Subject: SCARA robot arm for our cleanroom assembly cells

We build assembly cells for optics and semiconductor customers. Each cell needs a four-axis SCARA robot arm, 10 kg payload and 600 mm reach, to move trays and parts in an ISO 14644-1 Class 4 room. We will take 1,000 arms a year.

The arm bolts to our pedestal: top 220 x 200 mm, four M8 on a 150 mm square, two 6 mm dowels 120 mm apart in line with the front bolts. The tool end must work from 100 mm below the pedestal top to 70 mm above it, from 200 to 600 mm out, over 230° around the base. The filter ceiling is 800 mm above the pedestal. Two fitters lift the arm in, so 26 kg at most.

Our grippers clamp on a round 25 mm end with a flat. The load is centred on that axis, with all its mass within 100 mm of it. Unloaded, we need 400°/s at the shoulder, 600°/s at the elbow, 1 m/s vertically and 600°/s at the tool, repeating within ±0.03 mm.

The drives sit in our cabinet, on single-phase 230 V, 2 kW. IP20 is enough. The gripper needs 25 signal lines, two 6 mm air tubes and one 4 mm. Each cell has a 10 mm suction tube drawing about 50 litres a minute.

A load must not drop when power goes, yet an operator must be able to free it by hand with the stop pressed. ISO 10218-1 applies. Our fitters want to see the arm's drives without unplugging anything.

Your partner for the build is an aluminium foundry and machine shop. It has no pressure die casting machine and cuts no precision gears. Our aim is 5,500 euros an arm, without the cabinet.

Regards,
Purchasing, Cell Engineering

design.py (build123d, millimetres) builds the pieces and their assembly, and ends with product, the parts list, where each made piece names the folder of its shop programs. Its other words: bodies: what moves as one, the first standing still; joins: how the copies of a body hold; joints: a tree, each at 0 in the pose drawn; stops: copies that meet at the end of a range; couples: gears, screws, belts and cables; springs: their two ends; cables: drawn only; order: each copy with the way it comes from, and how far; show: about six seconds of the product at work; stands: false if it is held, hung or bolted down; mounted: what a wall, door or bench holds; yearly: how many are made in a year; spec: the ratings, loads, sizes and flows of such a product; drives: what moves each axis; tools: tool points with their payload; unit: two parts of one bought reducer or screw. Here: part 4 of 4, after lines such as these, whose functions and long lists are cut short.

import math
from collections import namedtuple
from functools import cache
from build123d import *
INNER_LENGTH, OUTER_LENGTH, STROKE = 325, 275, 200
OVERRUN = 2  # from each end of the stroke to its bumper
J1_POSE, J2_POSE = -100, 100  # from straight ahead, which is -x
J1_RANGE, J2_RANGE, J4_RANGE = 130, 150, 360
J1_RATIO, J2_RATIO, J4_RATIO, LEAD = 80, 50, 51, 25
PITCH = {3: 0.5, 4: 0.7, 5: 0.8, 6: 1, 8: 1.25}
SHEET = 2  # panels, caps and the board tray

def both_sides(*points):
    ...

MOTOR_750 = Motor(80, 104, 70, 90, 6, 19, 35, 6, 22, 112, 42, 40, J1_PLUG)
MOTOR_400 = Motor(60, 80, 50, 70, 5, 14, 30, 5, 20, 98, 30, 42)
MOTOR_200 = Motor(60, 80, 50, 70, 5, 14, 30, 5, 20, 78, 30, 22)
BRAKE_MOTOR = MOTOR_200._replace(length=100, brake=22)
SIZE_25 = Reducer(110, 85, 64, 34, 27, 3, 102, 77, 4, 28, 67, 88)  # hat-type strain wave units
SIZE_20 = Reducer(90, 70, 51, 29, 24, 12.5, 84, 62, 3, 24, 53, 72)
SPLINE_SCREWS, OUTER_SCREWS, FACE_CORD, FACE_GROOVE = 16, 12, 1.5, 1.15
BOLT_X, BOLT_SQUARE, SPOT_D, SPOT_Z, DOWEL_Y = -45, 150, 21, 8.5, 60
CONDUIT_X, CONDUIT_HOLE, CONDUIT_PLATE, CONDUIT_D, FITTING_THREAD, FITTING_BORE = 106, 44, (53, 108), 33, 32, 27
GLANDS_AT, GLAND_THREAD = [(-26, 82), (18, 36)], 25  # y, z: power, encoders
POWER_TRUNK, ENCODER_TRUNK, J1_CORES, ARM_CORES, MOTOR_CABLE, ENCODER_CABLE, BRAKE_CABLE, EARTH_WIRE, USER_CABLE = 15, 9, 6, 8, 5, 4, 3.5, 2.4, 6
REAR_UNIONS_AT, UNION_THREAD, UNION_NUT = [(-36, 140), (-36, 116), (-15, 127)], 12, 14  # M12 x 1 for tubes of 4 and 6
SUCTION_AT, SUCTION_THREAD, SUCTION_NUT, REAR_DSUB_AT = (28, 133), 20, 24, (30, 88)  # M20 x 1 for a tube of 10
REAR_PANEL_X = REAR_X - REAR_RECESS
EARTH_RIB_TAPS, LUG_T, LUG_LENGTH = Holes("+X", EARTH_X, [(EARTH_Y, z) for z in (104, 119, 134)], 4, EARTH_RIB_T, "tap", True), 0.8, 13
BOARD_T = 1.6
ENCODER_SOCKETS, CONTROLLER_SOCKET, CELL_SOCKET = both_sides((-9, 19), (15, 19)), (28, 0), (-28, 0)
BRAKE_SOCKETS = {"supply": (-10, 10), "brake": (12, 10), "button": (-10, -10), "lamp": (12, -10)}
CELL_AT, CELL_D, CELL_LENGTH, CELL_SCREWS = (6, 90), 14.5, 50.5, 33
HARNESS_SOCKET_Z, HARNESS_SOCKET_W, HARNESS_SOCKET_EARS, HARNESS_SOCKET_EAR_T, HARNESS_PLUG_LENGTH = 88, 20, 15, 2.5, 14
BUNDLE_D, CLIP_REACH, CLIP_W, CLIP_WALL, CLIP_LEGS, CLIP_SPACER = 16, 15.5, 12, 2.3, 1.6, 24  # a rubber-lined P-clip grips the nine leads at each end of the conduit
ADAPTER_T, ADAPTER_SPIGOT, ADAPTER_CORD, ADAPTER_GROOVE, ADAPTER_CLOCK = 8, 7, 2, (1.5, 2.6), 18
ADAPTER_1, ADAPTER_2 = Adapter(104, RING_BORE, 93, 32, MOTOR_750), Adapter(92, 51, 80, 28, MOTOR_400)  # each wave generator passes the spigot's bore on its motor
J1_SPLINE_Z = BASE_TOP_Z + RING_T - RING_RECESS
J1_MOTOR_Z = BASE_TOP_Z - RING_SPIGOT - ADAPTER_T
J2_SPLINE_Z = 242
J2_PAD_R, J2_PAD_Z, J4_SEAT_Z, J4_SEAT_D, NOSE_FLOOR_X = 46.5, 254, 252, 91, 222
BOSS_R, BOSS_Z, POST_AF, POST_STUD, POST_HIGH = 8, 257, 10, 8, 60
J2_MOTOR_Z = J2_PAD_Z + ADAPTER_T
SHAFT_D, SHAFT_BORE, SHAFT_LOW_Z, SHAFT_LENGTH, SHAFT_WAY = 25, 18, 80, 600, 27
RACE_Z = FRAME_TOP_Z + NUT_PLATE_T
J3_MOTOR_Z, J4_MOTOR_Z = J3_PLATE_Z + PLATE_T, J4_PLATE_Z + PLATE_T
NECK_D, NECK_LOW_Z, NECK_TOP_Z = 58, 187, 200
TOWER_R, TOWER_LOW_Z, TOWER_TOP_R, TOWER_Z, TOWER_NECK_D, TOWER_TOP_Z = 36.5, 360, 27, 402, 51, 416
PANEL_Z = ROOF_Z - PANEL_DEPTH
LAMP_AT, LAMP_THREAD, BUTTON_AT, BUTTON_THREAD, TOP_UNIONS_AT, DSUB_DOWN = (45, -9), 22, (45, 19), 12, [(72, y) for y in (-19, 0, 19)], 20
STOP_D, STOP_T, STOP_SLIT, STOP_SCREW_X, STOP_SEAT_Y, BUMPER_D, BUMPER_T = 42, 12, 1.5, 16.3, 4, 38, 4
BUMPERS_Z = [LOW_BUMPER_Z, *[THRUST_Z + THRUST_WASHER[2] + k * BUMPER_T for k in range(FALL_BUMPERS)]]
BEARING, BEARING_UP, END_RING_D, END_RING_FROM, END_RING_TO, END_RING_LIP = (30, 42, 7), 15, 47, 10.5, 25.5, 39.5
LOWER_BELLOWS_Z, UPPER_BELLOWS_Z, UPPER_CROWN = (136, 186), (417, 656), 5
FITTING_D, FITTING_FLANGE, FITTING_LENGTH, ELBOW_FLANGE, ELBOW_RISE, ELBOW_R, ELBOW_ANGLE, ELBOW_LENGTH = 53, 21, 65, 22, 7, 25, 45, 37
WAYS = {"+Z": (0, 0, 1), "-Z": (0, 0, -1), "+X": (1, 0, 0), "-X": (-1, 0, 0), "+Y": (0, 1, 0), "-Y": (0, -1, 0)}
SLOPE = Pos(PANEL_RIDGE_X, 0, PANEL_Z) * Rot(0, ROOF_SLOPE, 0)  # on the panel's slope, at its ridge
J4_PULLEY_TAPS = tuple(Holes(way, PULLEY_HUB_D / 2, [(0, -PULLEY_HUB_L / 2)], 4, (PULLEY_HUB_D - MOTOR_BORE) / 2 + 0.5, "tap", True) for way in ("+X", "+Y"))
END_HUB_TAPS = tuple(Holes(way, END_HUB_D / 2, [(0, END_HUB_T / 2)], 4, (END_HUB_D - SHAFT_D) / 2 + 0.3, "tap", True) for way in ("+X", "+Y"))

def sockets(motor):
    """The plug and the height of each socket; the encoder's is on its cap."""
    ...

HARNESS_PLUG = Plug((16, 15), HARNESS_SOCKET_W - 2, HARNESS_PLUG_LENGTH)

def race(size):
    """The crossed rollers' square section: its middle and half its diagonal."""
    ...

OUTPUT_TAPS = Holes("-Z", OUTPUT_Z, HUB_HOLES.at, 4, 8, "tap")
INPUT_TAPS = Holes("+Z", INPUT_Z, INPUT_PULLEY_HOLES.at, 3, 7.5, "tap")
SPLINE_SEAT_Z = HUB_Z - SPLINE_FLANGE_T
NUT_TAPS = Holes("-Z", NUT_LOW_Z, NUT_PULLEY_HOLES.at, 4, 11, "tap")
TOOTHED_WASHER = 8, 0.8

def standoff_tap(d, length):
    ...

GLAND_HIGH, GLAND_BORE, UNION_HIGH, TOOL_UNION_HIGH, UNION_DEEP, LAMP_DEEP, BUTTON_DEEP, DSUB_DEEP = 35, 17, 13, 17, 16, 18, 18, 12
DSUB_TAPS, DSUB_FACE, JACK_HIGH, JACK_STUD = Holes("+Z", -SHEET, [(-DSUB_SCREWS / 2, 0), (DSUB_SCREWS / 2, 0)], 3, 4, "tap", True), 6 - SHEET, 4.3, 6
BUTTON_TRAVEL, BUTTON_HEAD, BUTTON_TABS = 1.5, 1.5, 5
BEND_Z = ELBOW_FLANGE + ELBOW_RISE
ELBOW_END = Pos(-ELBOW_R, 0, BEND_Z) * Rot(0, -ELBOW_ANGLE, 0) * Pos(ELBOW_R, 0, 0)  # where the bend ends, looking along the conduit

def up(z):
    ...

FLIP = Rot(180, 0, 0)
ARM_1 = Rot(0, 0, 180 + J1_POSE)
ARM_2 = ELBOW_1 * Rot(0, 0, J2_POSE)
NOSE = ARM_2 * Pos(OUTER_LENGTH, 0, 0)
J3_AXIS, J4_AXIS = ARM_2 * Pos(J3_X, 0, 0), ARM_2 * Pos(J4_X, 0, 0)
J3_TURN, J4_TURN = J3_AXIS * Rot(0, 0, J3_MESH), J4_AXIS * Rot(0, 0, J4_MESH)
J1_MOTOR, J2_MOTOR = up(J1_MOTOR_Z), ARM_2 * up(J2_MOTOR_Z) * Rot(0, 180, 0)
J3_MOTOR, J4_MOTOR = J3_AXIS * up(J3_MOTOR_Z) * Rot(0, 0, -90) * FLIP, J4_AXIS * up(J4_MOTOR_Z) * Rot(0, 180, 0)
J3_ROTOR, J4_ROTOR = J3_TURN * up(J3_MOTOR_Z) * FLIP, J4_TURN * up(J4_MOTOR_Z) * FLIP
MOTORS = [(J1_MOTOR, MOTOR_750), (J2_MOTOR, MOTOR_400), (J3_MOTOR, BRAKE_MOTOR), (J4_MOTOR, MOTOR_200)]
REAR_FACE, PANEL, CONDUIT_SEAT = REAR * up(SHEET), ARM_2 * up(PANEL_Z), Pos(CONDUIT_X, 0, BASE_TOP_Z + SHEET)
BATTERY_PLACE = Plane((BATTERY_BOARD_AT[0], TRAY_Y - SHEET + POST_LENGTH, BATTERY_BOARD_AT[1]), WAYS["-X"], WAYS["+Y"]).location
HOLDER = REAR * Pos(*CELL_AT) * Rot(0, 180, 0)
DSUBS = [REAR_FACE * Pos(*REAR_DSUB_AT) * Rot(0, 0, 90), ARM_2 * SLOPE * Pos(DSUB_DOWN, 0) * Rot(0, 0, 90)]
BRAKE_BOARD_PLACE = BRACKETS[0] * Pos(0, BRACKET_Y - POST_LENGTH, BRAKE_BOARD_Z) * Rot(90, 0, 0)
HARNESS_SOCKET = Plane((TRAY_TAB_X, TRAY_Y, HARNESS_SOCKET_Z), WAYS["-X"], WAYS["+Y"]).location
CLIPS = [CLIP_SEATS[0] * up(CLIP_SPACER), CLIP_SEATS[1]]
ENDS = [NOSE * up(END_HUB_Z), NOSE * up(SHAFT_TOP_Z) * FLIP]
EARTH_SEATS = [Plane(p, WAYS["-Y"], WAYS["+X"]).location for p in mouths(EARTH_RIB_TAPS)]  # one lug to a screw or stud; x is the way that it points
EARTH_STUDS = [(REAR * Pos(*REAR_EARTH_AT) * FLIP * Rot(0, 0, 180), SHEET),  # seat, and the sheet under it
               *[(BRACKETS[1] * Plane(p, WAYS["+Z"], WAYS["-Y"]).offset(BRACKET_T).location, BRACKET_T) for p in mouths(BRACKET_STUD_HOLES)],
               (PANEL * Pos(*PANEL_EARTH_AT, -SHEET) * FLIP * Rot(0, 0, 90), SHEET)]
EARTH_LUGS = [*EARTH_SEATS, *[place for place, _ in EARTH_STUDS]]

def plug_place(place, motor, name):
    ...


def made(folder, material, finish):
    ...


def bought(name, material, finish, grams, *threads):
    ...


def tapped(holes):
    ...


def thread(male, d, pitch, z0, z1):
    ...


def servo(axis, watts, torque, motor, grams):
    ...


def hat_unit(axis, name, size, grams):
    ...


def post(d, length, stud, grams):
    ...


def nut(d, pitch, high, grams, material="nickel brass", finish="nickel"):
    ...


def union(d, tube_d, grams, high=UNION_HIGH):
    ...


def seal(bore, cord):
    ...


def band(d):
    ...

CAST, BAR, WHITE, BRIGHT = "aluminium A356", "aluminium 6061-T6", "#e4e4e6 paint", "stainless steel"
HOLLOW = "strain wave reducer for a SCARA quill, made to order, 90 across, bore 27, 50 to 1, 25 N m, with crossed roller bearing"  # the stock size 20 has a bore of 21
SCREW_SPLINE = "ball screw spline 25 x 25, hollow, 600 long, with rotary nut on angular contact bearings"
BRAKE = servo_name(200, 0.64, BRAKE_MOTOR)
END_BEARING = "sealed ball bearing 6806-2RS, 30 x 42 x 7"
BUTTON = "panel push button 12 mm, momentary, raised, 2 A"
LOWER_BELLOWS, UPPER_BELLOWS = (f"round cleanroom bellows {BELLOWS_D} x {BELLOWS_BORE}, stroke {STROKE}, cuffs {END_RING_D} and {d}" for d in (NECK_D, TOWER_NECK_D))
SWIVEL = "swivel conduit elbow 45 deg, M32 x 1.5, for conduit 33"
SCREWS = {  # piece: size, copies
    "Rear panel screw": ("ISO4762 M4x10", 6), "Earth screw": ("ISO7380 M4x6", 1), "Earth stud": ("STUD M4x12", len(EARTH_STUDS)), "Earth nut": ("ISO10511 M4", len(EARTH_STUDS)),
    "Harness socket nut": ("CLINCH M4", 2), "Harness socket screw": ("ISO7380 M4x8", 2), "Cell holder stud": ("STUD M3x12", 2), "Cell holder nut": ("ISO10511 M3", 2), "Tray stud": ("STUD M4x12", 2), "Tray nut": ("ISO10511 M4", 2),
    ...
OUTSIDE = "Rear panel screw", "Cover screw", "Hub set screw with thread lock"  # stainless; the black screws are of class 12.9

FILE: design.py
COPIES = {"Screw plug": OUTER_SCREWS, "Motor plug": 3, "Union nut": 6, "Earth lug": len(EARTH_LUGS), "Earth lug screw": len(EARTH_SEATS), "Bumper": len(BUMPERS_Z), **{name: count for name, (_, count) in SCREWS.items()},
          **dict.fromkeys(["Encoder plug", "Jack screw", "Bracket post", "Cover bush"], 4),
          **dict.fromkeys(["Cable gland", "Gland nut", "Air union 6", "Tool union 6", "J1 stop buffer", "J2 stop buffer", "J1 stop spacer", "J2 stop spacer", "Access cap", "Harness bracket",
                           "Stroke collar", "Collar circlip", "Bellows hub", "Bellows bearing inner ring", "Shaft circlip"], 2)}


def screw_finish(name, size):
    if name in OUTSIDE or size.startswith("ISO7"):
        return BRIGHT
    return "black steel" if size.startswith(("ISO4", "ISO10642")) and "stop bolt" not in name else "zinc steel"


PIECES = {
    "Base": made("base", CAST, WHITE), "Inner arm": made("inner_arm", CAST, WHITE), "Outer arm frame": made("outer_arm_frame", CAST, WHITE),
    "Nose housing": made("nose_housing", CAST, "#1d9fa4 paint"), "Arm cover": made("arm_cover", "ABS", "clear plastic"),
    "Rear panel": made("rear_panel", "steel DC01", WHITE), "Rear gasket": made("rear_gasket", "silicone", "light grey rubber"), "Bottom plate": made("bottom_plate", "steel DC01", "zinc steel"),
    "Board tray": made("board_tray", "steel DC01", "zinc steel"), "Conduit plate": made("conduit_plate", "steel DC01", WHITE), "Access cap": made("access_cap", "aluminium 5052-H32", WHITE),
    "J1 stop block": made("stop_block", BAR, "aluminium"), "J1 ring": made("j1_ring", BAR, "chrome"), "J2 ring": made("j2_ring", BAR, "chrome"), "J1 motor flange": made("j1_motor_flange", BAR, "aluminium"), "J2 motor flange": made("j2_motor_flange", BAR, "aluminium"),
    "End disc": made("end_disc", "free-cutting steel 11SMnPb30", "blackened steel"), "Spline hub": made("spline_hub", BAR, "aluminium"), "Nut plate": made("nut_plate", BAR, "aluminium"),
    "Motor plate": made("motor_plate", BAR, "aluminium"),
    "Reducer pulley": made("reducer_pulley", BAR, "aluminium"), "Nut pulley": made("nut_pulley", BAR, "aluminium"), "J4 motor pulley": made("j4_motor_pulley", BAR, "aluminium"),
    "J3 motor pulley": made("j3_motor_pulley", BAR, "aluminium"), "Harness bracket": made("harness_bracket", "steel DC01", "zinc steel"), "User panel": made("user_panel", "steel DC01", WHITE),
    "Cover gasket": made("cover_gasket", "foam", "light grey foam"), "Stroke collar": made("stroke_collar", "aluminium 7075-T6", "aluminium"), "Bumper": made("bumper", "rubber NBR", "#c9922a rubber"),
    "Bellows hub": made("bellows_hub", "stainless steel 303", BRIGHT), "Bellows ring": made("bellows_ring", BAR, "aluminium"),
    "Battery board": made("battery_board", "FR4", "green"), "Brake board": made("brake_board", "FR4", "green"),
    **servo("J1", 750, 2.39, MOTOR_750, (700, 1050, 520, 80)), **servo("J2", 400, 1.27, MOTOR_400, (330, 560, 260, 50)),
    **servo("J3", 200, 0.64, BRAKE_MOTOR, (340, 320, 185, 50)), **servo("J4", 200, 0.64, MOTOR_200, (270, 320, 170, 50)),
    **hat_unit("J1", "strain wave reducer, hat unit 25, 80 to 1, 63 N m, with crossed roller bearing", SIZE_25, (380, 50, 690, 190)),
    **hat_unit("J2", "strain wave reducer, hat unit 20, 50 to 1, 25 N m, with crossed roller bearing", SIZE_20, (280, 40, 360, 130)),
    "J4 reducer housing": bought(HOLLOW, "alloy steel", "grey steel", 520), "J4 reducer output": bought(HOLLOW, "bearing steel", "bright steel", 340, tapped(OUTPUT_TAPS)),
    "J4 reducer input": bought(HOLLOW, "alloy steel", "bright steel", 170, tapped(INPUT_TAPS)),
    "Shaft": bought(SCREW_SPLINE, "hardened steel", "chrome", 1070), "Screw nut": bought(SCREW_SPLINE, "hardened steel", "bright steel", 560, tapped(NUT_TAPS)),
    "Screw nut bearing ring": bought(SCREW_SPLINE, "hardened steel", "grey steel", 310), "Spline nut": bought("flanged ball spline nut 25, 42 x 71", "hardened steel", "bright steel", 500),
    "Brake coil": bought(BRAKE, "mild steel S235", "zinc steel", 200), "Brake armature": bought(BRAKE, "mild steel S235", "grey steel", 31), "Brake disc": bought(BRAKE, "steel hub, disc with linings", "black linings", 14),
    "J3 belt": bought("timing belt HTD 5M, 9 wide, endless, 400 long, 80 teeth", "rubber", "black rubber", 12),
    "J4 belt": bought("timing belt HTD 5M, 9 wide, endless, 600 long, 120 teeth", "rubber", "black rubber", 18),
    "J1 key": bought("parallel key DIN 6885 A 6 x 6 x 22", "steel C45", "bright steel", 6), **{f"J{k} key": bought("parallel key DIN 6885 A 5 x 5 x 20", "steel C45", "bright steel", 4) for k in (2, 3, 4)},
    "J1 spline seal": seal(SIZE_25.spline_seal, FACE_CORD), "J1 arm seal": seal(SIZE_25.arm_seal, FACE_CORD), "J1 flange seal": seal(ADAPTER_1.spigot - 2 * ADAPTER_GROOVE[0], ADAPTER_CORD),
    "J2 spline seal": seal(SIZE_20.spline_seal, FACE_CORD), "J2 arm seal": seal(SIZE_20.arm_seal, FACE_CORD), "J2 flange seal": seal(ADAPTER_2.spigot - 2 * ADAPTER_GROOVE[0], ADAPTER_CORD),
    "J1 motor seal": seal(MOTOR_750.pilot - 2 * FACE_CORD, FACE_CORD), "J2 motor seal": seal(MOTOR_400.pilot - 2 * FACE_CORD, FACE_CORD),
    "J1 stop buffer": bought("urethane sleeve 17 x 12.5 x 15", "urethane rubber", "#e4e4e6 rubber", 1.9), "J2 stop buffer": bought("urethane sleeve 14 x 9.5 x 9", "urethane rubber", "#e4e4e6 rubber", 0.9),
    "J1 stop spacer": bought("round spacer M8 x 6, outside 13", "steel", "zinc steel", 3.7), "J2 stop spacer": bought("round spacer M6 x 3, outside 10", "steel", "zinc steel", 1.1),
    "Clip spacer": bought(f"round spacer M5 x {CLIP_SPACER}, outside 10", "steel", "zinc steel", 10.6), "Cover bush": bought("flanged spacer bush 4.3 x 6 x 4", "stainless steel 303", BRIGHT, 0.8),
    "Harness clip": bought(f"rubber-lined cable clamp for a bundle of {BUNDLE_D}, with an M5 eye {CLIP_REACH} from its axis", "steel", "black rubber", 8.5),
    "Screw plug": bought("counterbore plug for M4 cap screws", "TPE", "#dcdcde plastic", 0.1),
    "J1 power plug": bought("keyed servo motor power plug, 4 poles, 250 V 20 A", "PBT-GF30", "black plastic", 12), "Motor plug": bought("keyed servo motor power plug, 4 poles, 250 V 9 A", "PBT-GF30", "black plastic", 4),
    "Encoder plug": bought("keyed encoder plug, 7 poles, screened, 30 V", "PBT-GF30", "grey plastic", 4), "Brake plug": bought("keyed brake plug, 2 poles, 30 V 3 A", "PBT-GF30", "black plastic", 3),
    "Harness socket": bought("keyed power socket with mounting ears, 16 poles, 300 V 9 A", "PA6 V0", "white plastic", 12), "Harness plug": bought("keyed latching power plug, 16 poles, 300 V 9 A", "PA6 V0", "white plastic", 9),
    "Bracket post": post(6, POST_HIGH, POST_STUD, 38),
    "Earth lug screw": bought("earth screw M4 x 10 with captive toothed lock washer", "steel", "zinc steel", 1.5, thread(True, 4, PITCH[4], 0, TOOTHED_WASHER[1] - 10)),
    "Cable gland": bought("long-cap nylon cable gland M25 x 1.5, IP68", "PA6", "#d9dadc plastic", 18, thread(True, GLAND_THREAD, 1.5, 0, -9)), "Gland nut": nut(GLAND_THREAD, 1.5, 3.5, 8),
    "Power gland insert": bought(f"sealing insert 17 for a cable of {POWER_TRUNK}", "rubber NBR", "black rubber", 1), "Encoder gland insert": bought(f"sealing insert 17 for a cable of {ENCODER_TRUNK}", "rubber NBR", "black rubber", 3),
    "Air union 6": union(UNION_THREAD, 6, 16), "Air union 4": union(UNION_THREAD, 4, 18), "Union nut": nut(UNION_THREAD, 1, 3, 1.5), "Suction union": union(SUCTION_THREAD, 10, 45), "Suction nut": nut(SUCTION_THREAD, 1, 3, 4.7),
    "Tool union 6": union(UNION_THREAD, 6, 18, TOOL_UNION_HIGH), "Tool union 4": union(UNION_THREAD, 4, 21, TOOL_UNION_HIGH),
    "User socket": bought("D-sub socket, 25 crimp contacts, rear mounted, with M3 inserts", "steel shell, PBT", "nickel", 14, tapped(DSUB_TAPS)),
    "Jack screw": bought(f"D-sub jack screw M3, stud {JACK_STUD}", "nickel brass", "nickel", 0.9, tapped(standoff_tap(3, JACK_HIGH)), thread(True, 3, PITCH[3], 0, -JACK_STUD)),
    "Socket cap": bought("dust cap for a D-sub socket of 25 poles", "TPE", "#e4e4e6 plastic", 1.5),
    "Cell holder": bought("battery holder for one AA cell, with leads", "PP", "black plastic", 6), "Encoder cell": bought("primary lithium cell ER14505, 3.6 V 2.4 Ah, size AA, for encoder backup", "steel", "#7a3fa0 plastic", 18),
    "Conduit fitting": bought("straight conduit fitting M32 x 1.5, for conduit 33", "PA6", "black plastic", 60, thread(True, FITTING_THREAD, 1.5, 0, -10)), "Conduit nut": nut(FITTING_THREAD, 1.5, 4, 10),
    "Swivel base": bought(SWIVEL, "PA6", "black plastic", 25, thread(True, FITTING_THREAD, 1.5, 0, -10)), "Swivel elbow": bought(SWIVEL, "PA6", "black plastic", 50),
    "Lamp": bought("dome LED signal lamp 22 mm, 24 V 20 mA", "PC", "#f2f2f2 plastic", 12, thread(True, LAMP_THREAD, 1, 0, -LAMP_DEEP)), "Lamp nut": nut(LAMP_THREAD, 1, 2.5, 4),
    "Earth lug": bought("tinned ring lug M4 for 1.5 mm2", "copper", "tin", 0.7), "Brake release button": bought(BUTTON, "stainless steel 304", BRIGHT, 0.8),
    "Brake release switch": bought(BUTTON, "stainless steel 304", BRIGHT, 5, thread(True, BUTTON_THREAD, 0.75, 0, -12)), "Button nut": nut(BUTTON_THREAD, 0.75, 3, 1.1),
    "Panel seal": bought("self-adhesive EPDM sponge tape 5 x 5", "foam", "grey foam", 2),
    "Bellows bearing inner ring": bought(END_BEARING, "bearing steel", "ground steel", 10), "Bellows bearing outer ring": bought(END_BEARING, "bearing steel", "ground steel", 12),
    "Bellows bearing balls": bought(END_BEARING, "bearing steel", "ground steel", 3),
    "Shaft circlip": bought("flat-wire snap ring SW 30 for a shaft, 2.3 x 1.5, groove 29.2 x 1.6", "spring steel", "blackened spring steel", 2.6),
    "Collar circlip": bought("shaft circlip DIN 471 25 x 1.2, groove 23.9 x 1.3", "spring steel", "blackened spring steel", 1.9),
    "Thrust washer": bought(f"composite thrust washer 26 x {BUMPER_D} x 1.5, PTFE on a steel back", "PTFE-faced steel", "grey steel", 6.5),
    "Bore circlip": bought("flat-wire snap ring SB 42 for a bore, 2.3 x 1.5, groove 43.2 x 1.6", "spring steel", "blackened spring steel", 3.3),
    # a bellows is one with its cuffs, which are listed apart because each stays with its seat
    **{f"Lower bellows{part}": {**bought(LOWER_BELLOWS, "TPU", "#3a3836 rubber", grams), "flexible": True} for part, grams in (("", 65), (" ring cuff", 2), (" nose cuff", 3))},
    **{f"Upper bellows{part}": {**bought(UPPER_BELLOWS, "TPU", "#e2e2e5 rubber", grams), "flexible": True} for part, grams in (("", 65), (" ring cuff", 2), (" tower cuff", 3))},
    "Ring band clamp": band(END_RING_D), "Nose band clamp": band(NECK_D), "Tower band clamp": band(TOWER_NECK_D),
    **{name: {"bought": size, "finish": screw_finish(name, size)} for name, (size, _) in SCREWS.items()}}


def each(*names):
    """All copies of the pieces named; "Name-2" is one copy, "Name-5-8" a run of them."""
    copies = []
    for name in names:
        piece, *run = name.split("-")
        first, last = (int(run[0]), int(run[-1])) if run else (1, COPIES.get(piece, 1))
        copies += [f"{piece}-{k}" for k in range(first, last + 1)]
    return copies


def at(place, *point):
    return [round(v, 3) for v in (place * Pos(*point)).position]


def way(place, *vector):
    return [round(b - a, 4) for a, b in zip(place.position, (place * Pos(*vector)).position)]


def hinge(name, on, moves, place, z, **more):
    return {"name": name, "type": "hinge", "on": on, "moves": moves, "at": at(place, 0, 0, z), "axis": [0, 0, 1], **more}


ABOVE, BELOW, BEHIND, AHEAD = [0, 0, 1], [0, 0, -1], [1, 0, 0], [-1, 0, 0]


def put(side, travel, *names):
    return {"put": each(*names) if names[0][0] != "@" else list(names), "from": side, "travel": travel}


def group(name, first, *steps):
    return {"group": name, "steps": [{"put": each(*first)}, *steps]}


def motor_parts(axis):
    return [f"{axis} motor case", f"{axis} motor stator", f"{axis} motor rotor", f"{axis} encoder"]


def unit_parts(axis):
    return [f"{axis} circular spline", f"{axis} crossed rollers", f"{axis} flexspline"]


def generator_on(k, side):
    """The wave generator is fixed to its motor on the bench, and goes in and out with it."""
    return [put(side, 45, f"J{k} wave generator"), put(side, 10, f"End disc-{k}"), put(side, 20, f"End screw with thread lock-{k}")]


def pulley_screws_in(axis, place):
    return [put(way(place, *WAYS[taps.way]), 12, f"{axis} set screw with thread lock-{n}") for n, taps in enumerate(J4_PULLEY_TAPS, 1)]


def bellows_end(k):
    inward, outward = way(ENDS[k - 1], 0, 0, 1), way(ENDS[k - 1], 0, 0, -1)
    return group(f"bellows end {k}", [f"Bellows ring-{k}"], put(outward, 20, *[f"Bellows bearing {part}-{k}" for part in ("inner ring", "outer ring", "balls")]), put(outward, 15, f"Bore circlip-{k}"),
                 put(outward, 30, f"Bellows hub-{k}"), put(inward, 15, f"Shaft circlip-{k}"))


def hub_screws(k):
    return [put(way(ENDS[k - 1], *WAYS[taps.way]), 15, f"Hub set screw with thread lock-{2 * k - 1 + n}") for n, taps in enumerate(END_HUB_TAPS)]


def out_of(place, side=1):
    return way(place, 0, 0, side)


def earthing(k):
    """Earth stud k, with its lug and nut."""
    place = EARTH_STUDS[k - 1][0]
    return [put(out_of(place, -1), 15, f"Earth stud-{k}"), put(out_of(place), 12, f"Earth lug-{len(EARTH_SEATS) + k}"), put(out_of(place), 12, f"Earth nut-{k}")]


def board_on(name, place, screws):
    return [put(out_of(place, -1), 15, f"{name} post"), put(out_of(place), 12, name), put(out_of(place), 12, screws)]


ORDER = [
    {"put": ["Base-1"]}, put(BEHIND, 15, "Earth screw"),
    group("J1 motor", motor_parts("J1"), put(BEHIND, 15, "J1 key"), put(ABOVE, 40, "J1 motor seal"), put(ABOVE, 50, "J1 motor flange"), put(BELOW, 130, "J1 motor screw"), put(ABOVE, 40, "J1 flange seal"), *generator_on(1, ABOVE)),
    group("J1 drive", unit_parts("J1"), put(BELOW, 30, "J1 spline seal"), put(BELOW, 40, "J1 ring"), put(BELOW, 30, "J1 spline screw"), put(BELOW, 50, "@J1 motor"), put(BELOW, 140, "J1 flange screw")),
    put(ABOVE, 140, "@J1 drive"), put(ABOVE, 60, "J1 ring screw"), put(ABOVE, 10, "J1 stop spacer"), put(ABOVE, 30, "J1 stop bolt"), put(ABOVE, 20, "J1 stop buffer"),
    group("inner arm", ["Inner arm"], put(BELOW, 15, "J1 stop block"), put(BELOW, 25, "Stop block screw")),
    put(ABOVE, 10, "J1 arm seal"), put(ABOVE, 45, "@inner arm"), put(ABOVE, 35, "Shoulder screw"), put(ABOVE, 10, "Screw plug"),
    put(ABOVE, 10, "J2 stop spacer"), put(ABOVE, 25, "J2 stop bolt with thread lock"), put(ABOVE, 15, "J2 stop buffer"),
    group("J2 reducer", unit_parts("J2"), put(BELOW, 10, "J2 arm seal"), put(ABOVE, 25, "J2 spline seal")),
    put(ABOVE, 30, "@J2 reducer"), put(ABOVE, 40, "J2 ring"), put(ABOVE, 55, "J2 ring screw"), put(ABOVE, 35, "Outer arm frame"), put(ABOVE, 80, "J2 spline screw"),
    group("J2 motor", motor_parts("J2"), put(way(J2_MOTOR, 1, 0, 0), 15, "J2 key"), put(BELOW, 35, "J2 motor seal"), put(BELOW, 45, "J2 motor flange"), put(ABOVE, 110, "J2 motor screw"), put(BELOW, 30, "J2 flange seal"),
          *generator_on(2, BELOW)),
    put(ABOVE, 90, "@J2 motor"), put(ABOVE, 120, "J2 flange screw"), put(BELOW, 10, "Access cap"), put(BELOW, 12, "Access cap screw with thread lock"), put(way(J2_MOTOR, 1, 0, 0), 10, "Motor plug-1", "Encoder plug-2"),
    put(ABOVE, 85, "J4 reducer housing", "J4 reducer output", "J4 reducer input"), put(ABOVE, 75, "J4 reducer screw"), put(ABOVE, 50, "Reducer pulley"), put(ABOVE, 55, "Reducer pulley screw with thread lock"),
    put(BELOW, 15, "Spline hub"), put(BELOW, 25, "Spline hub screw with thread lock"), put(BELOW, 15, "Spline nut"), put(BELOW, 85, "Spline nut screw with thread lock"), put(ABOVE, 70, "Bracket post"),
    group("J4 motor", motor_parts("J4"), put(way(J4_ROTOR, 1, 0, 0), 15, "J4 key"), put(BELOW, 40, "Motor plate-1"), put(ABOVE, 90, "J4 motor screw"), put(BELOW, 30, "J4 motor pulley"),
          *pulley_screws_in("J4", J4_TURN), put(way(J4_MOTOR, 1, 0, 0), 15, "Motor plug-3", "Encoder plug-4")),
    put(ABOVE, 60, "J4 belt"), put(ABOVE, 110, "@J4 motor"), put(ABOVE, 40, "Plate washer-1-4"), put(ABOVE, 50, "Plate screw-1-4"),
    group("J3 pulley", ["J3 motor pulley"], put(ABOVE, 15, "J3 belt")),
    group("J3 motor", [*motor_parts("J3"), "Brake coil", "Brake armature", "Brake disc"], put(way(J3_ROTOR, 1, 0, 0), 15, "J3 key"), put(BELOW, 40, "Motor plate-2"), put(ABOVE, 110, "J3 motor screw"),
          put(BELOW, 30, "@J3 pulley"), *pulley_screws_in("J3", J3_TURN)),
    put(ABOVE, 130, "@J3 motor"),
    group("shaft", ["Shaft", "Screw nut", "Screw nut bearing ring"], put(BELOW, 250, "Nut plate"), put(ABOVE, 60, "Nut flange screw"), put(BELOW, 240, "Nut pulley"), put(BELOW, 35, "Nut pulley screw with thread lock")),
    put(ABOVE, 250, "@shaft"), put(ABOVE, 60, "Nut plate screw"), put(ABOVE, 20, "Plate washer-5-8"), put(ABOVE, 30, "Plate screw-5-8"), put(way(J3_MOTOR, 1, 0, 0), 15, "Motor plug-2", "Brake plug", "Encoder plug-3"),
    group("board bracket", ["Harness bracket-1"], put(BELOW, 10, "Panel nut-1-2"), *board_on("Brake board", BRAKE_BOARD_PLACE, "Brake board screw with thread lock")),
    group("earth bracket", ["Harness bracket-2"], put(BELOW, 10, "Panel nut-3-4"), *earthing(2), *earthing(3), put(out_of(CLIPS[1], -1), 10, "Clip nut-2"),
          put(out_of(CLIPS[1]), 12, "Harness clip-2"), put(out_of(CLIPS[1]), 25, "Arm clip screw with thread lock")),
    put(ABOVE, 120, "@earth bracket"), put(ABOVE, 120, "@board bracket"), put(ABOVE, 30, "Bracket screw with thread lock"),
    group("user panel", ["User panel"], *earthing(4), put(ABOVE, 25, "Swivel base", "Swivel elbow"), put(ABOVE, 30, "Brake release switch", "Brake release button"), put(ABOVE, 25, "Lamp", "Tool union 6", "Tool union 4"),
          put(BELOW, 25, "Conduit nut-2", "Lamp nut", "Button nut", "Union nut-4-6"), put(out_of(DSUBS[1], -1), 15, "User socket-2"), put(out_of(DSUBS[1]), 15, "Jack screw-3-4"),
          put(out_of(DSUBS[1]), 10, "Socket cap"), put(ABOVE, 90, "Panel seal")),
    put(ABOVE, 40, "@user panel"), put(ABOVE, 15, "User panel screw with thread lock"), put(ABOVE, 380, "Cover gasket"),
    {**put(ABOVE, 380, "Arm cover"), "aside": {"Swivel elbow-1": way(ARM_2, 20, 0, 21)}},  # the elbow is not pushed but swung forward, so that the cover's window passes it
    put(ABOVE, 140, "Cover bush"), put(ABOVE, 140, "Cover screw"), put(BELOW, 170, "Nose housing"), put(BELOW, 35, "Nose screw"),
    put(BELOW, 85, "Bumper-1"), put(BELOW, 85, "Stroke collar-1"), put(way(NOSE, 0, 1, 0), 25, "Collar screw with thread lock-1"), put(BELOW, 65, "Collar circlip-1"),
    group("thrust washer", ["Bumper-2"], put(BELOW, 10, "Thrust washer")), put(ABOVE, 125, "@thrust washer"), *[put(ABOVE, 125, f"Bumper-{k}") for k in range(3, len(BUMPERS_Z) + 1)],
    put(ABOVE, 125, "Stroke collar-2"), put(way(NOSE, 0, 1, 0), 25, "Collar screw with thread lock-2"), put(ABOVE, 100, "Collar circlip-2"),
    group("lower bellows", ["Lower bellows", "Lower bellows ring cuff", "Lower bellows nose cuff"], put(ABOVE, 15, "Nose band clamp"), put(BELOW, 15, "Ring band clamp-1")),
    put(BELOW, 130, "@lower bellows"), bellows_end(1), put(BELOW, 65, "@bellows end 1"), *hub_screws(1),
    group("upper bellows", ["Upper bellows", "Upper bellows ring cuff", "Upper bellows tower cuff"], put(BELOW, 15, "Tower band clamp"), put(ABOVE, 15, "Ring band clamp-2")),
    put(ABOVE, 285, "@upper bellows"), bellows_end(2), put(ABOVE, 35, "@bellows end 2"), *hub_screws(2),
    group("conduit plate", ["Conduit plate"], put(ABOVE, 15, "Conduit fitting"), put(BELOW, 15, "Conduit nut-1")), put(ABOVE, 20, "@conduit plate"), put(ABOVE, 15, "Conduit plate screw"),
    put(BELOW, 30, "Bottom plate"), put(BELOW, 12, "Bottom screw"),
    put(BEHIND, 40, "Earth lug-1-3"), put(BEHIND, 50, "Earth lug screw"), put(BEHIND, 110, "J1 power plug", "Encoder plug-1"),
    group("board tray", ["Board tray"], put(out_of(CLIPS[0], -1), 10, "Harness socket nut", "Clip nut-1"), put(out_of(CLIPS[0]), 10, "Harness socket"), put(out_of(CLIPS[0]), 25, "Harness socket screw"),
          *board_on("Battery board", BATTERY_PLACE, "Battery board screw"), put(out_of(CLIPS[0]), 10, "Clip spacer"), put(out_of(CLIPS[0]), 10, "Harness clip-1"),
          put(out_of(CLIPS[0]), 40, "Base clip screw with thread lock"), put(AHEAD, 15, "Harness plug")),
    group("rear panel", ["Rear panel"], put(BEHIND, 15, "Cell holder stud", "Tray stud"), *earthing(1), put(BEHIND, 25, "Cable gland", "Air union 6", "Air union 4", "Suction union"),
          put(AHEAD, 25, "Gland nut", "Union nut-1-3", "Suction nut", "User socket-1"), put(BEHIND, 15, "Jack screw-1-2"), put(BEHIND, 20, "Power gland insert", "Encoder gland insert"), put(AHEAD, 15, "Cell holder"), put(AHEAD, 25, "Cell holder nut"),
          put(AHEAD, 20, "Encoder cell"), put(AHEAD, 25, "@board tray"), put(AHEAD, 12, "Tray nut")),
    put(BEHIND, 10, "Rear gasket"), put(BEHIND, 100, "@rear panel"), put(BEHIND, 15, "Rear panel screw")]

# The conduit's arch, from the swivel elbow to the base: body, place, heading
CONDUIT_ARCH = [("inner arm", (183, 293, 598), (0.6, -0.6, 0.5)), ("inner arm", (235, 169, 606), (0, -0.9, -0.4)), ("inner arm", (178, 54, 484), (-0.47, -0.53, -0.7)), ("base", (111, 7, 328), (-0.23, -0.13, -1))]
ELBOW_MOUTH, BASE_MOUTH, CONDUIT_GRIP = PANEL * ELBOW_END * up(ELBOW_LENGTH), CONDUIT_SEAT * up(FITTING_LENGTH) * FLIP, 20
LEFT, RIGHT = [0, -1, 0], [0, 1, 0]
# The leads fill the clips, each at its place; in the conduit the bundle lies to one side, and the air tubes on the other
BUNDLE = {"J2 power": (5, -0.6), "J3 power": (2.1, -5), "J4 power": (-0.3, -0.6), "J2 encoder": (-5.5, -1.5), "J3 encoder": (-3, -5), "J4 encoder": (-5.4, 2.6), "brake": (5, 3.7), "earth": (-3.9, 5.5), "user": (0.3, 4.9)}
BUNDLE_SHIFT, BUNDLE_MIDDLE, AIR_LANES = -3, (CLIP_REACH, 0, CLIP_WALL + BUNDLE_D / 2), [(7.3, -5.9), (9.4, 0.3), (7.6, 6)]
TRUNK_END_X, TRUNK_BRANCHES, HARNESS_PINS = REAR_PANEL_X - 9, {"arm": (-1.2, 3.2), "J1": (1.5, -4), "earth": (5, 1.5)}, both_sides((-3, 4), (3, 4))


def conduit_stations():
    """Cross-sections of the harness from the user panel to the base, each turned from the last without twist."""
    stations = [("outer arm", PANEL * up(-14)), *[("conduit elbow", p) for p in (PANEL * up(BEND_Z), PANEL * ELBOW_END, ELBOW_MOUTH * up(10))]]
    for body, point, heading in [*CONDUIT_ARCH, ("base", at(BASE_MOUTH, 0, 0, -10), BELOW), ("base", at(CONDUIT_SEAT, 0, 0, -10), BELOW)]:
        across, heading = Vector(way(stations[-1][1], 1, 0, 0)), Vector(heading).normalized()
        stations.append((body, Plane(point, across - heading * across.dot(heading), heading).location))
    return stations


def run(body, place, *points):
    return [[body, at(place, *point), way(place, *Vector(heading).normalized())] for point, heading in points]


def in_base(*points):
    return run("base", Location(), *points)


def in_arm(*points):
    return run("outer arm", ARM_2, *points)


def in_conduit(x, y):
    return [stop for body, place in conduit_stations() for stop in run(body, place, ((x, y, 0), ABOVE))]


def in_harness(name):
    """From the clip in the outer arm to the clip in the base. Between them the lead lies loose, and the elbow's turn twists its whole length."""
    x, y = BUNDLE[name]
    faces = [((x, y, side * CLIP_W / 2), ABOVE) for side in (-1, 1)]
    arm_clip = Plane(at(CLIPS[1], *BUNDLE_MIDDLE), ABOVE, way(ARM_2, *AHEAD)).location
    base_clip = Plane(at(CLIPS[0], *BUNDLE_MIDDLE), way(conduit_stations()[-1][1], 1, 0, 0), BELOW).location
    return run("outer arm", arm_clip, *faces) + in_conduit(x + BUNDLE_SHIFT, y) + run("base", base_clip, *faces)


def cable(d, finish, *runs):
    return {"d": d, "finish": finish, "through": [stop for part in runs for stop in part]}


def from_plug(k, name, heading, *points):
    """Out of the back or the side of a plug on motor k; the heading and the points are in its link's coordinates."""
    (place, motor), link = MOTORS[k - 1], ARM_2 if k > 1 else Location()
    plug, place = sockets(motor)[name][0], link.inverse() * plug_place(place, motor, name)
    reach = plug.h / 2 if Vector(heading).dot(Vector(way(place, 1, 0, 0))) > 0.5 else plug.w / 2
    return run("outer arm" if k > 1 else "base", link, (tuple(Vector(at(place, plug.h / 2, 0, 0)) + Vector(heading) * reach), heading), *points)


def to_harness_plug(k, *points):
    """Into the side of its hood."""
    x, y = HARNESS_PINS[k]
    return in_base(*points, (at(HARNESS_SOCKET, (HARNESS_SOCKET_W + HARNESS_PLUG.h) / 2 + x, y, (HARNESS_SOCKET_W + HARNESS_PLUG.w) / 2), (-0.6, -1, 0)))


def to_trunk(name, *points):
    """Into the power cable's sheath, which ends behind its gland."""
    return in_base(*points, ((TRUNK_END_X, *[a + b for a, b in zip(GLANDS_AT[0], TRUNK_BRANCHES[name])]), BEHIND))


def to_board(socket_, *points):
    return in_base(*points, (at(BATTERY_PLACE, *socket_, BOARD_T), LEFT))


def brake_socket(name, heading):
    return at(ARM_2.inverse() * BRAKE_BOARD_PLACE, *BRAKE_SOCKETS[name], BOARD_T), heading


def at_lug(k, heading):
    """The wire leaves (BEHIND) or enters (AHEAD) earth lug k."""
    return run("base" if k < 5 else "outer arm", EARTH_LUGS[k - 1], ((LUG_LENGTH - 2, 0, 2.1), heading))


def air_tube(k, d, sag, loop):
    """From a union in the user panel to its mate in the rear panel, with a loop behind that one."""
    (u, v), (y, z) = TOP_UNIONS_AT[k], REAR_UNIONS_AT[k]
    return cable(d, "blue plastic", in_arm(((u, v, PANEL_Z - 2), BELOW), ((u, v, PANEL_Z - UNION_DEEP), BELOW), *sag), in_conduit(*AIR_LANES[k]),
                 in_base(*loop, ((REAR_PANEL_X + SHEET - UNION_DEEP, y, z), BEHIND), ((REAR_PANEL_X, y, z), BEHIND)))


# Supplies, all from the controller's cabinet, which holds their fuses. Its stop circuit cuts the drives and opens the brake relay, and leaves the standing 24 V on. The J3 drive shorts its motor's windings whenever it is cut.
#   drives, 230 V three-phase, each with an earth core, in the screened power cable through the upper gland:
#     J1 4.8 A rated and 14 A peak, on 4 x 1 mm2 to its 20 A plug; J2 2.6 and 8 A, J3 and J4 1.6 and 5 A, each on 4 x 0.5 mm2 through the harness's 9 A plug
#   24 V 0.32 A from the brake relay, through the power cable and the harness's plug to the brake board: the J3 brake; 24 V 20 mA from the lamp output, the same way: the lamp
#   standing 24 V 0.5 A, tapped ahead of the stop circuit, the same way: the release button alone, so that the quill can be freed while the stop is pressed
#   5 V 0.6 A through the lower gland to the battery board: four encoders, each with its data pair to its own drive; the board joins their screens and earths them
#   3.6 V 0.2 mA from the cell to the battery board: keeps the encoders' turn counts while the power is off
#   earth, 1.5 mm2 in the power cable, to a screw of its own on the base's rib; from two more screws there to the rear panel and the outer arm's bracket, and from that to the user panel
#   for the tool: 25 lines between the user sockets, two air tubes of 6 mm and one of 4 mm; the suction union draws from the base, and through the conduit from the arm
POWER, SIGNAL, EARTH = "orange rubber", "green rubber", "yellow rubber"
# What leads to the rear panel has 150 to spare, coiled behind it, so that panel and tray draw out; the coils are left off
CABLES = [
    cable(CONDUIT_D, "black plastic", run("conduit elbow", ELBOW_MOUTH, ((0, 0, -CONDUIT_GRIP), ABOVE)), in_conduit(0, 0)[3:-1], run("base", BASE_MOUTH, ((0, 0, CONDUIT_GRIP), ABOVE))),  # corrugated conduit, with its ribs left off
    cable(POWER_TRUNK, POWER, in_base(*[((x, *GLANDS_AT[0]), BEHIND) for x in (TRUNK_END_X, REAR_PANEL_X + GLAND_HIGH)])),
    cable(J1_CORES, POWER, from_plug(1, "power", BEHIND), to_trunk("J1", ((89, -10, 65), (0.8, -0.6, 0)))),
    cable(ARM_CORES, POWER, in_base((at(HARNESS_SOCKET, -HARNESS_SOCKET_W / 2, 0, HARNESS_SOCKET_W / 2), BEHIND)), to_trunk("arm")),
    cable(MOTOR_CABLE, POWER, from_plug(2, "power", RIGHT, ((-24, 31, 341), (0.8, 0.2, 0.5)), ((35, 33, 362), (0.9, 0.2, 0.3)), ((98, -17, 393), (-0.4, -0.9, -0.1))), in_harness("J2 power"), to_harness_plug(1, ((96, -7, 98), (-1, -0.1, -1)), ((84, -11, 92), (-1, -0.6, -0.1)))),
    cable(MOTOR_CABLE, POWER, from_plug(3, "power", AHEAD, ((90, -32, 387), (-1, -0.3, 0.1))), in_harness("J3 power"), to_harness_plug(0, ((100, -9, 93), (-0.9, 0.1, -1)), ((86, -11, 85), (-1, -0.4, -0.2)))),
    cable(MOTOR_CABLE, POWER, from_plug(4, "power", RIGHT, ((56, 28, 351), (0.7, 0.4, 0.6)), ((93, 25, 374), (0.7, -0.7, 0.2)), ((97, -24, 382), (-0.8, -0.6, 0.1))), in_harness("J4 power"), to_harness_plug(2, ((99, -4, 95), (-1, 0, -0.9)), ((82, -7, 88), (-1, -0.5, -0.2)))),
    cable(ENCODER_CABLE, SIGNAL, from_plug(1, "encoder", BELOW), to_board(ENCODER_SOCKETS[2], ((55, -3, 29), (0.7, -0.5, -0.6)), ((66, -13, 26), (0.7, -0.7, 0.3)))),
    cable(ENCODER_CABLE, SIGNAL, from_plug(2, "encoder", ABOVE, ((22, 13, 377), (1, 0.2, 0)), ((70, 18, 376), (1, -0.2, 0)), ((95, -21, 377), (-0.5, -0.9, 0.1))), in_harness("J2 encoder"), to_board(ENCODER_SOCKETS[3], ((84, -9, 77), (-1, -0.4, -0.7)))),
    cable(ENCODER_CABLE, SIGNAL, from_plug(3, "encoder", AHEAD, ((111, -37, 388), (-1, 0.1, -0.3))), in_harness("J3 encoder"), to_board(ENCODER_SOCKETS[1], ((97, -18, 72), (-0.5, -1, -0.6)))),
    cable(ENCODER_CABLE, SIGNAL, from_plug(4, "encoder", ABOVE, ((73, 16, 397), (1, -0.1, 0.1)), ((95, -16, 383), (-0.4, -0.8, -0.4))), in_harness("J4 encoder"), to_board(ENCODER_SOCKETS[0], ((106, -1, 87), (-0.2, -0.4, -1)))),
    cable(ENCODER_TRUNK, SIGNAL, in_base((at(BATTERY_PLACE, *CONTROLLER_SOCKET, BOARD_T + 3), RIGHT), ((64, -6, 48), (0.7, 1, -0.2)), ((103, 14, 39), (0.8, 0.2, -0.2)), ((REAR_PANEL_X - 7, *GLANDS_AT[1]), BEHIND), ((REAR_PANEL_X + GLAND_HIGH, *GLANDS_AT[1]), BEHIND))),
    cable(2, "red rubber", in_base((at(HOLDER, 0, -CELL_LENGTH / 2 - 2.5, 10), BELOW)), to_board(CELL_SOCKET, ((110, -14, 49), (0.3, -1, 0)))),
    cable(BRAKE_CABLE, "grey rubber", in_arm(brake_socket("supply", LEFT), ((68, 10, 409), (1, -0.2, -0.1)), ((91, -18, 393), (-0.5, -0.8, -0.4))), in_harness("brake"), to_harness_plug(3, ((92, -3, 97), (-0.9, -0.1, -0.6)), ((80, -8, 93), (-1, -0.7, -0.2)))),
    cable(3, "red rubber", from_plug(3, "brake", AHEAD, ((118, -16, 386), (-0.5, 0.8, 0.3)), ((76, 9, 402), (-1, 0.3, 0.1)), brake_socket("brake", RIGHT))),
    cable(2, "grey rubber", in_arm(((*LAMP_AT, PANEL_Z - LAMP_DEEP), BELOW), ((47, 15, 392), (0.1, 0.9, -0.5)), brake_socket("lamp", RIGHT))),
    cable(2, "grey rubber", in_arm(((*BUTTON_AT, PANEL_Z - BUTTON_DEEP - 3), BELOW), ((40, 19, 401), (-0.6, 0.1, -0.8)), brake_socket("button", RIGHT))),
    cable(EARTH_WIRE, EARTH, at_lug(2, BEHIND), to_trunk("earth", ((112, 2, 101), (0.2, -0.5, -0.8)), ((111, -8, 92), (0.1, -0.8, -0.6)))),
    cable(EARTH_WIRE, EARTH, at_lug(3, BEHIND), in_base(((116, 2, 130), (-0.1, -0.9, -0.4)), ((119, -39, 108), (1, 0, -0.3))), at_lug(4, AHEAD)),
    cable(EARTH_WIRE, EARTH, at_lug(5, BEHIND), in_arm(((54, -3, 377), (0.7, 0.7, -0.2)), ((91, -11, 377), (0, -1, 0.3))), in_harness("earth"), in_base(((107, 5, 104), (0, 0.8, -1)), ((107, 17, 101), (0, 1, 0.4))), at_lug(1, AHEAD)),

    cable(EARTH_WIRE, EARTH, at_lug(6, BEHIND), in_arm(((32, -25, 372), (0.5, 0.7, 0.5)), ((84, -19, 413), (0.4, 0, 0.9))), at_lug(7, AHEAD)),
    cable(USER_CABLE, "black rubber", in_arm((at(SLOPE, DSUB_DOWN, 0, -DSUB_DEEP), way(SLOPE, 0, 0, -1)), ((106, -14, 391), (-0.6, -0.7, -0.5))), in_harness("user"), in_base(((104, 5, 97), (0.2, 0.7, -1)), ((111, 18, 88), (0.7, 1, -0.2)), (at(DSUBS[0], 0, 0, -DSUB_DEEP), (1, 0.7, 0)))),
    air_tube(0, 6, [((65, -16, 399), (-1, 0.4, -1)), ((40, -4, 393), (-0.9, 0.3, 0.3)), ((10, -5, 409), (-0.6, -0.2, 1))], [((81, -2, 125), (-0.9, 0.1, -0.4)), ((55, -14, 122), (-0.6, -0.8, 0.2)), ((51, -33, 130), (0.2, -0.8, 0.5)), ((83, -50, 144), (1, 0.2, 0.1))]),
    air_tube(1, 6, [((42, 5, 387), (-0.6, 0.1, 0))], [((79, 17, 116), (-0.8, 0.2, -0.5)), ((53, 5, 107), (-0.6, -0.8, 0)), ((49, -16, 112), (0.3, -0.9, 0.4)), ((87, -34, 125), (1, 0.1, 0))]),
    air_tube(2, 4, [((39, 15, 394), (-1, -0.2, 0))], [((84, 5, 136), (-0.9, 0.1, -0.4)), ((66, -5, 130), (-0.4, -0.9, -0.1)), ((66, -19, 129), (0.4, -0.9, -0.1)), ((97, -27, 128), (0.9, 0.5, 0))])]

CLINCHED = {"Rear panel-1": each("Earth stud-1", "Cell holder stud", "Tray stud"), "Board tray-1": each("Battery board post", "Harness socket nut", "Clip nut-1"), "User panel-1": each("Earth stud-4"),
            "Harness bracket-1": each("Panel nut-1-2", "Brake board post"), "Harness bracket-2": each("Panel nut-3-4", "Earth stud-2-3", "Clip nut-2")}
product = {
    "name": "Cleanroom SCARA robot arm, 4 axes, 600 mm, 10 kg",
    "yearly": 1000,
    "pieces": PIECES,
    "bodies": {
        "base": ["Base-1"],
        "J1 rotor": each("J1 motor rotor", "J1 key", "J1 wave generator", "End disc-1", "End screw with thread lock-1"),
        "inner arm": each("Inner arm", "J1 stop block", "Stop block screw", "J1 flexspline", "J1 arm seal", "Shoulder screw", "Screw plug", "Access cap", "Access cap screw with thread lock",
                          "J2 stop buffer", "J2 stop spacer", "J2 stop bolt with thread lock", "J2 flexspline", "J2 ring", "J2 ring screw", "J2 arm seal"),
        "J2 rotor": each("J2 motor rotor", "J2 key", "J2 wave generator", "End disc-2", "End screw with thread lock-2"),
        "outer arm": each("Outer arm frame", "J2 circular spline", "J2 crossed rollers", "J2 spline seal", "J2 spline screw", "J2 motor flange", "J2 flange seal", "J2 motor seal", "J2 flange screw",
                          *[f"{axis} {part}" for axis in ("J2", "J3", "J4") for part in ("motor case", "motor stator", "encoder", "motor screw")], "Motor plug", "Encoder plug-2-4", "Brake plug", "J4 reducer housing", "J4 reducer screw",
                          "Motor plate-1-2", "Plate washer", "Plate screw", "J3 belt", "J4 belt", "Screw nut bearing ring", "Nut plate", "Nut flange screw", "Nut plate screw",
                          "Brake coil", "Brake armature", "Bracket post", "Harness bracket", "Bracket screw with thread lock", "Panel nut",
                          "Brake board post", "Brake board", "Brake board screw with thread lock", "Harness clip-2", "Arm clip screw with thread lock", "Clip nut-2", "Earth stud-2-4", "Earth lug-5-7", "Earth nut-2-4",
                          "Cover gasket", "Arm cover", "Cover bush", "Cover screw", "Panel seal", "User panel", "User panel screw with thread lock", "Lamp", "Lamp nut", "Brake release switch", "Button nut", "Swivel base",
                          "Conduit nut-2", "Tool union 6", "Tool union 4", "Union nut-4-6", "User socket-2", "Jack screw-3-4", "Socket cap", "Nose housing", "Nose screw",
                          "Lower bellows", "Upper bellows", "Lower bellows nose cuff", "Upper bellows tower cuff", "Nose band clamp", "Tower band clamp"),
        "conduit elbow": each("Swivel elbow"),
        "release button": each("Brake release button"),
        "J3 rotor": each("J3 motor rotor", "J3 key", "J3 motor pulley", "J3 set screw with thread lock", "Brake disc"),
        "screw nut": each("Screw nut", "Nut pulley", "Nut pulley screw with thread lock"),
        "J4 rotor": each("J4 motor rotor", "J4 key", "J4 motor pulley", "J4 set screw with thread lock"),
        "J4 input": each("J4 reducer input", "Reducer pulley", "Reducer pulley screw with thread lock"),
        "spline nut": each("J4 reducer output", "Spline hub", "Spline hub screw with thread lock", "Spline nut", "Spline nut screw with thread lock"),
        "shaft": each("Shaft", "Bumper", "Thrust washer", "Stroke collar", "Collar circlip", "Collar screw with thread lock", "Bellows hub", "Hub set screw with thread lock", "Bellows bearing inner ring", "Shaft circlip"),
        **{f"{end} bellows ring": each(f"{end.title()} bellows ring cuff", *[f"{name}-{k}" for name in ("Bellows ring", "Bellows bearing outer ring", "Bellows bearing balls", "Bore circlip", "Ring band clamp")]) for k, end in ((1, "lower"), (2, "upper"))}},
    "joins": [
        *[[copy, sheet, "press"] for sheet, copies in CLINCHED.items() for copy in copies],
        *[[copy, "Inner arm-1", "press"] for copy in each("Screw plug")],
        *[[sleeve, bolt, "press"] for sleeve, bolt in zip(each("J1 stop buffer", "J2 stop buffer"), each("J1 stop bolt", "J2 stop bolt with thread lock"))],
        *[[copy, f"J{k} motor case-1", "press"] for k, copy in enumerate(each("J1 power plug", "Motor plug"), 1)], *[[copy, f"J{k} encoder-1", "press"] for k, copy in enumerate(each("Encoder plug"), 1)],
        ["Brake plug-1", "J3 motor case-1", "press"], ["Harness plug-1", "Harness socket-1", "press"],  # the plugs also latch
        ["Power gland insert-1", "Cable gland-1", "press"], ["Encoder gland insert-1", "Cable gland-2", "press"],  # squeezed by the glands' caps
        ["Encoder cell-1", "Cell holder-1", "snap"], ["Socket cap-1", "User socket-2", "press"], ["Panel seal-1", "User panel-1", "glue"],
        *[[copy, "Shaft-1", how] for name, how in (("Stroke collar", "clamp"), ("Collar circlip", "snap"), ("Bumper", "press")) for copy in each(name)], ["Thrust washer-1", "Bumper-2", "glue"],  # by its steel back
        *[[f"{clip} circlip-{k}", f"Bellows {seat_}-{k}", "snap"] for k in (1, 2) for clip, seat_ in (("Shaft", "hub"), ("Bore", "ring"))],
        ["Nose band clamp-1", "Lower bellows nose cuff-1", "clamp"], ["Tower band clamp-1", "Upper bellows tower cuff-1", "clamp"],
        ["Ring band clamp-1", "Lower bellows ring cuff-1", "clamp"], ["Ring band clamp-2", "Upper bellows ring cuff-1", "clamp"],
        ["Lower bellows nose cuff-1", "Nose housing-1", "press"], ["Upper bellows tower cuff-1", "Arm cover-1", "press"],
        ["Lower bellows ring cuff-1", "Bellows ring-1", "press"], ["Upper bellows ring cuff-1", "Bellows ring-2", "press"]],
    "joints": [
        hinge("J1", "base", "inner arm", ARM_1, J1_SPLINE_Z + race(SIZE_25)[1], range=[-J1_RANGE - J1_POSE, J1_RANGE - J1_POSE]),
        hinge("J2", "inner arm", "outer arm", ARM_2, J2_SPLINE_Z - race(SIZE_20)[1], range=[-J2_RANGE - J2_POSE, J2_RANGE - J2_POSE]),
        hinge("J4", "outer arm", "spline nut", NOSE, J4_SEAT_Z, range=[-J4_RANGE, J4_RANGE]),
        {"name": "J3", "type": "slide", "on": "spline nut", "moves": "shaft", "at": at(NOSE, 0, 0, SPLINE_SEAT_Z), "axis": [0, 0, 1], "range": [-STROKE - OVERRUN, OVERRUN]},  # the controller keeps to the stroke
        hinge("J1 motor", "base", "J1 rotor", ARM_1, J1_MOTOR_Z), hinge("J2 motor", "outer arm", "J2 rotor", ARM_2, J2_MOTOR_Z),
        hinge("screw nut", "outer arm", "screw nut", NOSE, RACE_Z), hinge("J3 motor", "outer arm", "J3 rotor", J3_AXIS, J3_MOTOR_Z),
        hinge("J4 input", "outer arm", "J4 input", NOSE, J4_SEAT_Z), hinge("J4 motor", "outer arm", "J4 rotor", J4_AXIS, J4_MOTOR_Z),
        hinge("lower bellows bearing", "shaft", "lower bellows ring", ENDS[0], BEARING_UP),  # each bellows keeps its ring from turning with J4
        hinge("upper bellows bearing", "shaft", "upper bellows ring", ENDS[1], BEARING_UP),
        hinge("conduit swivel", "outer arm", "conduit elbow", PANEL, 5, range=[J2_POSE - J2_RANGE, J2_POSE + J2_RANGE], slack=True),  # it has no stop: the conduit draws it this far round as J2 turns
        {"name": "brake release", "type": "slide", "on": "outer arm", "moves": "release button", "at": at(PANEL, *BUTTON_AT, BUTTON_HEAD), "axis": BELOW, "range": [0, BUTTON_TRAVEL]}],
    "stops": [{"joint": "J3", "at": OVERRUN, "between": ["Bumper-1", "Spline nut-1"]}, {"joint": "J3", "at": -STROKE - OVERRUN, "between": ["Thrust washer-1", "Screw nut-1"]}],
    "couples": [
        {"follows": "J1 motor", "drive": "J1", "ratio": -J1_RATIO, "between": ["J1 wave generator-1", "J1 flexspline-1"], "unit": True},
        {"follows": "J2 motor", "drive": "J2", "ratio": J2_RATIO, "between": ["J2 wave generator-1", "J2 circular spline-1"], "unit": True},
        {"follows": "screw nut", "drive": "J3", "ratio": -360 / LEAD, "between": ["Screw nut-1", "Shaft-1"], "unit": True},  # the nut also turns with J4, to hold the height
        {"follows": "J3 motor", "drive": "screw nut", "between": ["J3 motor pulley-1", "Nut pulley-1"], "belt": "J3 belt-1"},
        {"follows": "J4 input", "drive": "J4", "ratio": J4_RATIO, "between": ["J4 reducer input-1", "J4 reducer output-1"], "unit": True},
        {"follows": "J4 motor", "drive": "J4 input", "between": ["J4 motor pulley-1", "Reducer pulley-1"], "belt": "J4 belt-1"}],
    "springs": [  # the bellows fold and stretch with the stroke, with next to no force
        {"copy": "Lower bellows-1", "from": ["outer arm", at(NOSE, 0, 0, LOWER_BELLOWS_Z[1])], "to": ["lower bellows ring", at(NOSE, 0, 0, LOWER_BELLOWS_Z[0])]},
        {"copy": "Upper bellows-1", "from": ["outer arm", at(NOSE, 0, 0, UPPER_BELLOWS_Z[0])], "to": ["upper bellows ring", at(NOSE, 0, 0, UPPER_BELLOWS_Z[1])]}],
    "drives": [  # J1 and J2 are limited by their reducers, J3 by its motor, and J4 by the controller, below the 20 N m of its motor and gearing
        {"joint": "J1", "by": ["J1 motor stator-1", "J1 motor rotor-1"], "rated": 63, "peak": 137, "speed": 450, "brake": False},
        {"joint": "J2", "by": ["J2 motor stator-1", "J2 motor rotor-1"], "rated": 25, "peak": 56, "speed": 720, "brake": False},
        {"joint": "J3", "by": ["J3 motor stator-1", "J3 motor rotor-1"], "rated": 240, "peak": 720, "speed": 1120, "brake": True, "with": "J4"},
        {"joint": "J4", "by": ["J4 motor stator-1", "J4 motor rotor-1"], "rated": 15, "peak": 35, "speed": 705, "brake": False}],
    "tools": [{"on": "Shaft-1", "at": at(NOSE, 0, 0, SHAFT_LOW_Z), "payload_kg": 10}],
    "cables": CABLES,
    "order": ORDER,
    "stands": False, "mounted": ["Base-1"],
    "show": [
        {"move": {"J1": 50, "J2": -45, "conduit swivel": 45}, "seconds": 1},
        {"move": {"J3": -150}, "seconds": 0.6}, {"move": {"J3": 0}, "seconds": 0.6},
        {"move": {"J1": 170, "J2": -170, "J4": 180, "lower bellows bearing": -180, "upper bellows bearing": -180, "conduit swivel": 170}, "seconds": 1.4},
        {"move": {"J3": -150}, "seconds": 0.6}, {"move": {"J3": 0}, "seconds": 0.6},
        {"move": {"J1": 0, "J2": 0, "J4": 0, "lower bellows bearing": 0, "upper bellows bearing": 0, "conduit swivel": 0}, "seconds": 1.4}],
    "spec": {"grams": 23000, "volts": 230, "watts": 2000, "ip": 20, "mates": [["Base-1", f"holes {BOLT_SQUARE}"]]},
}
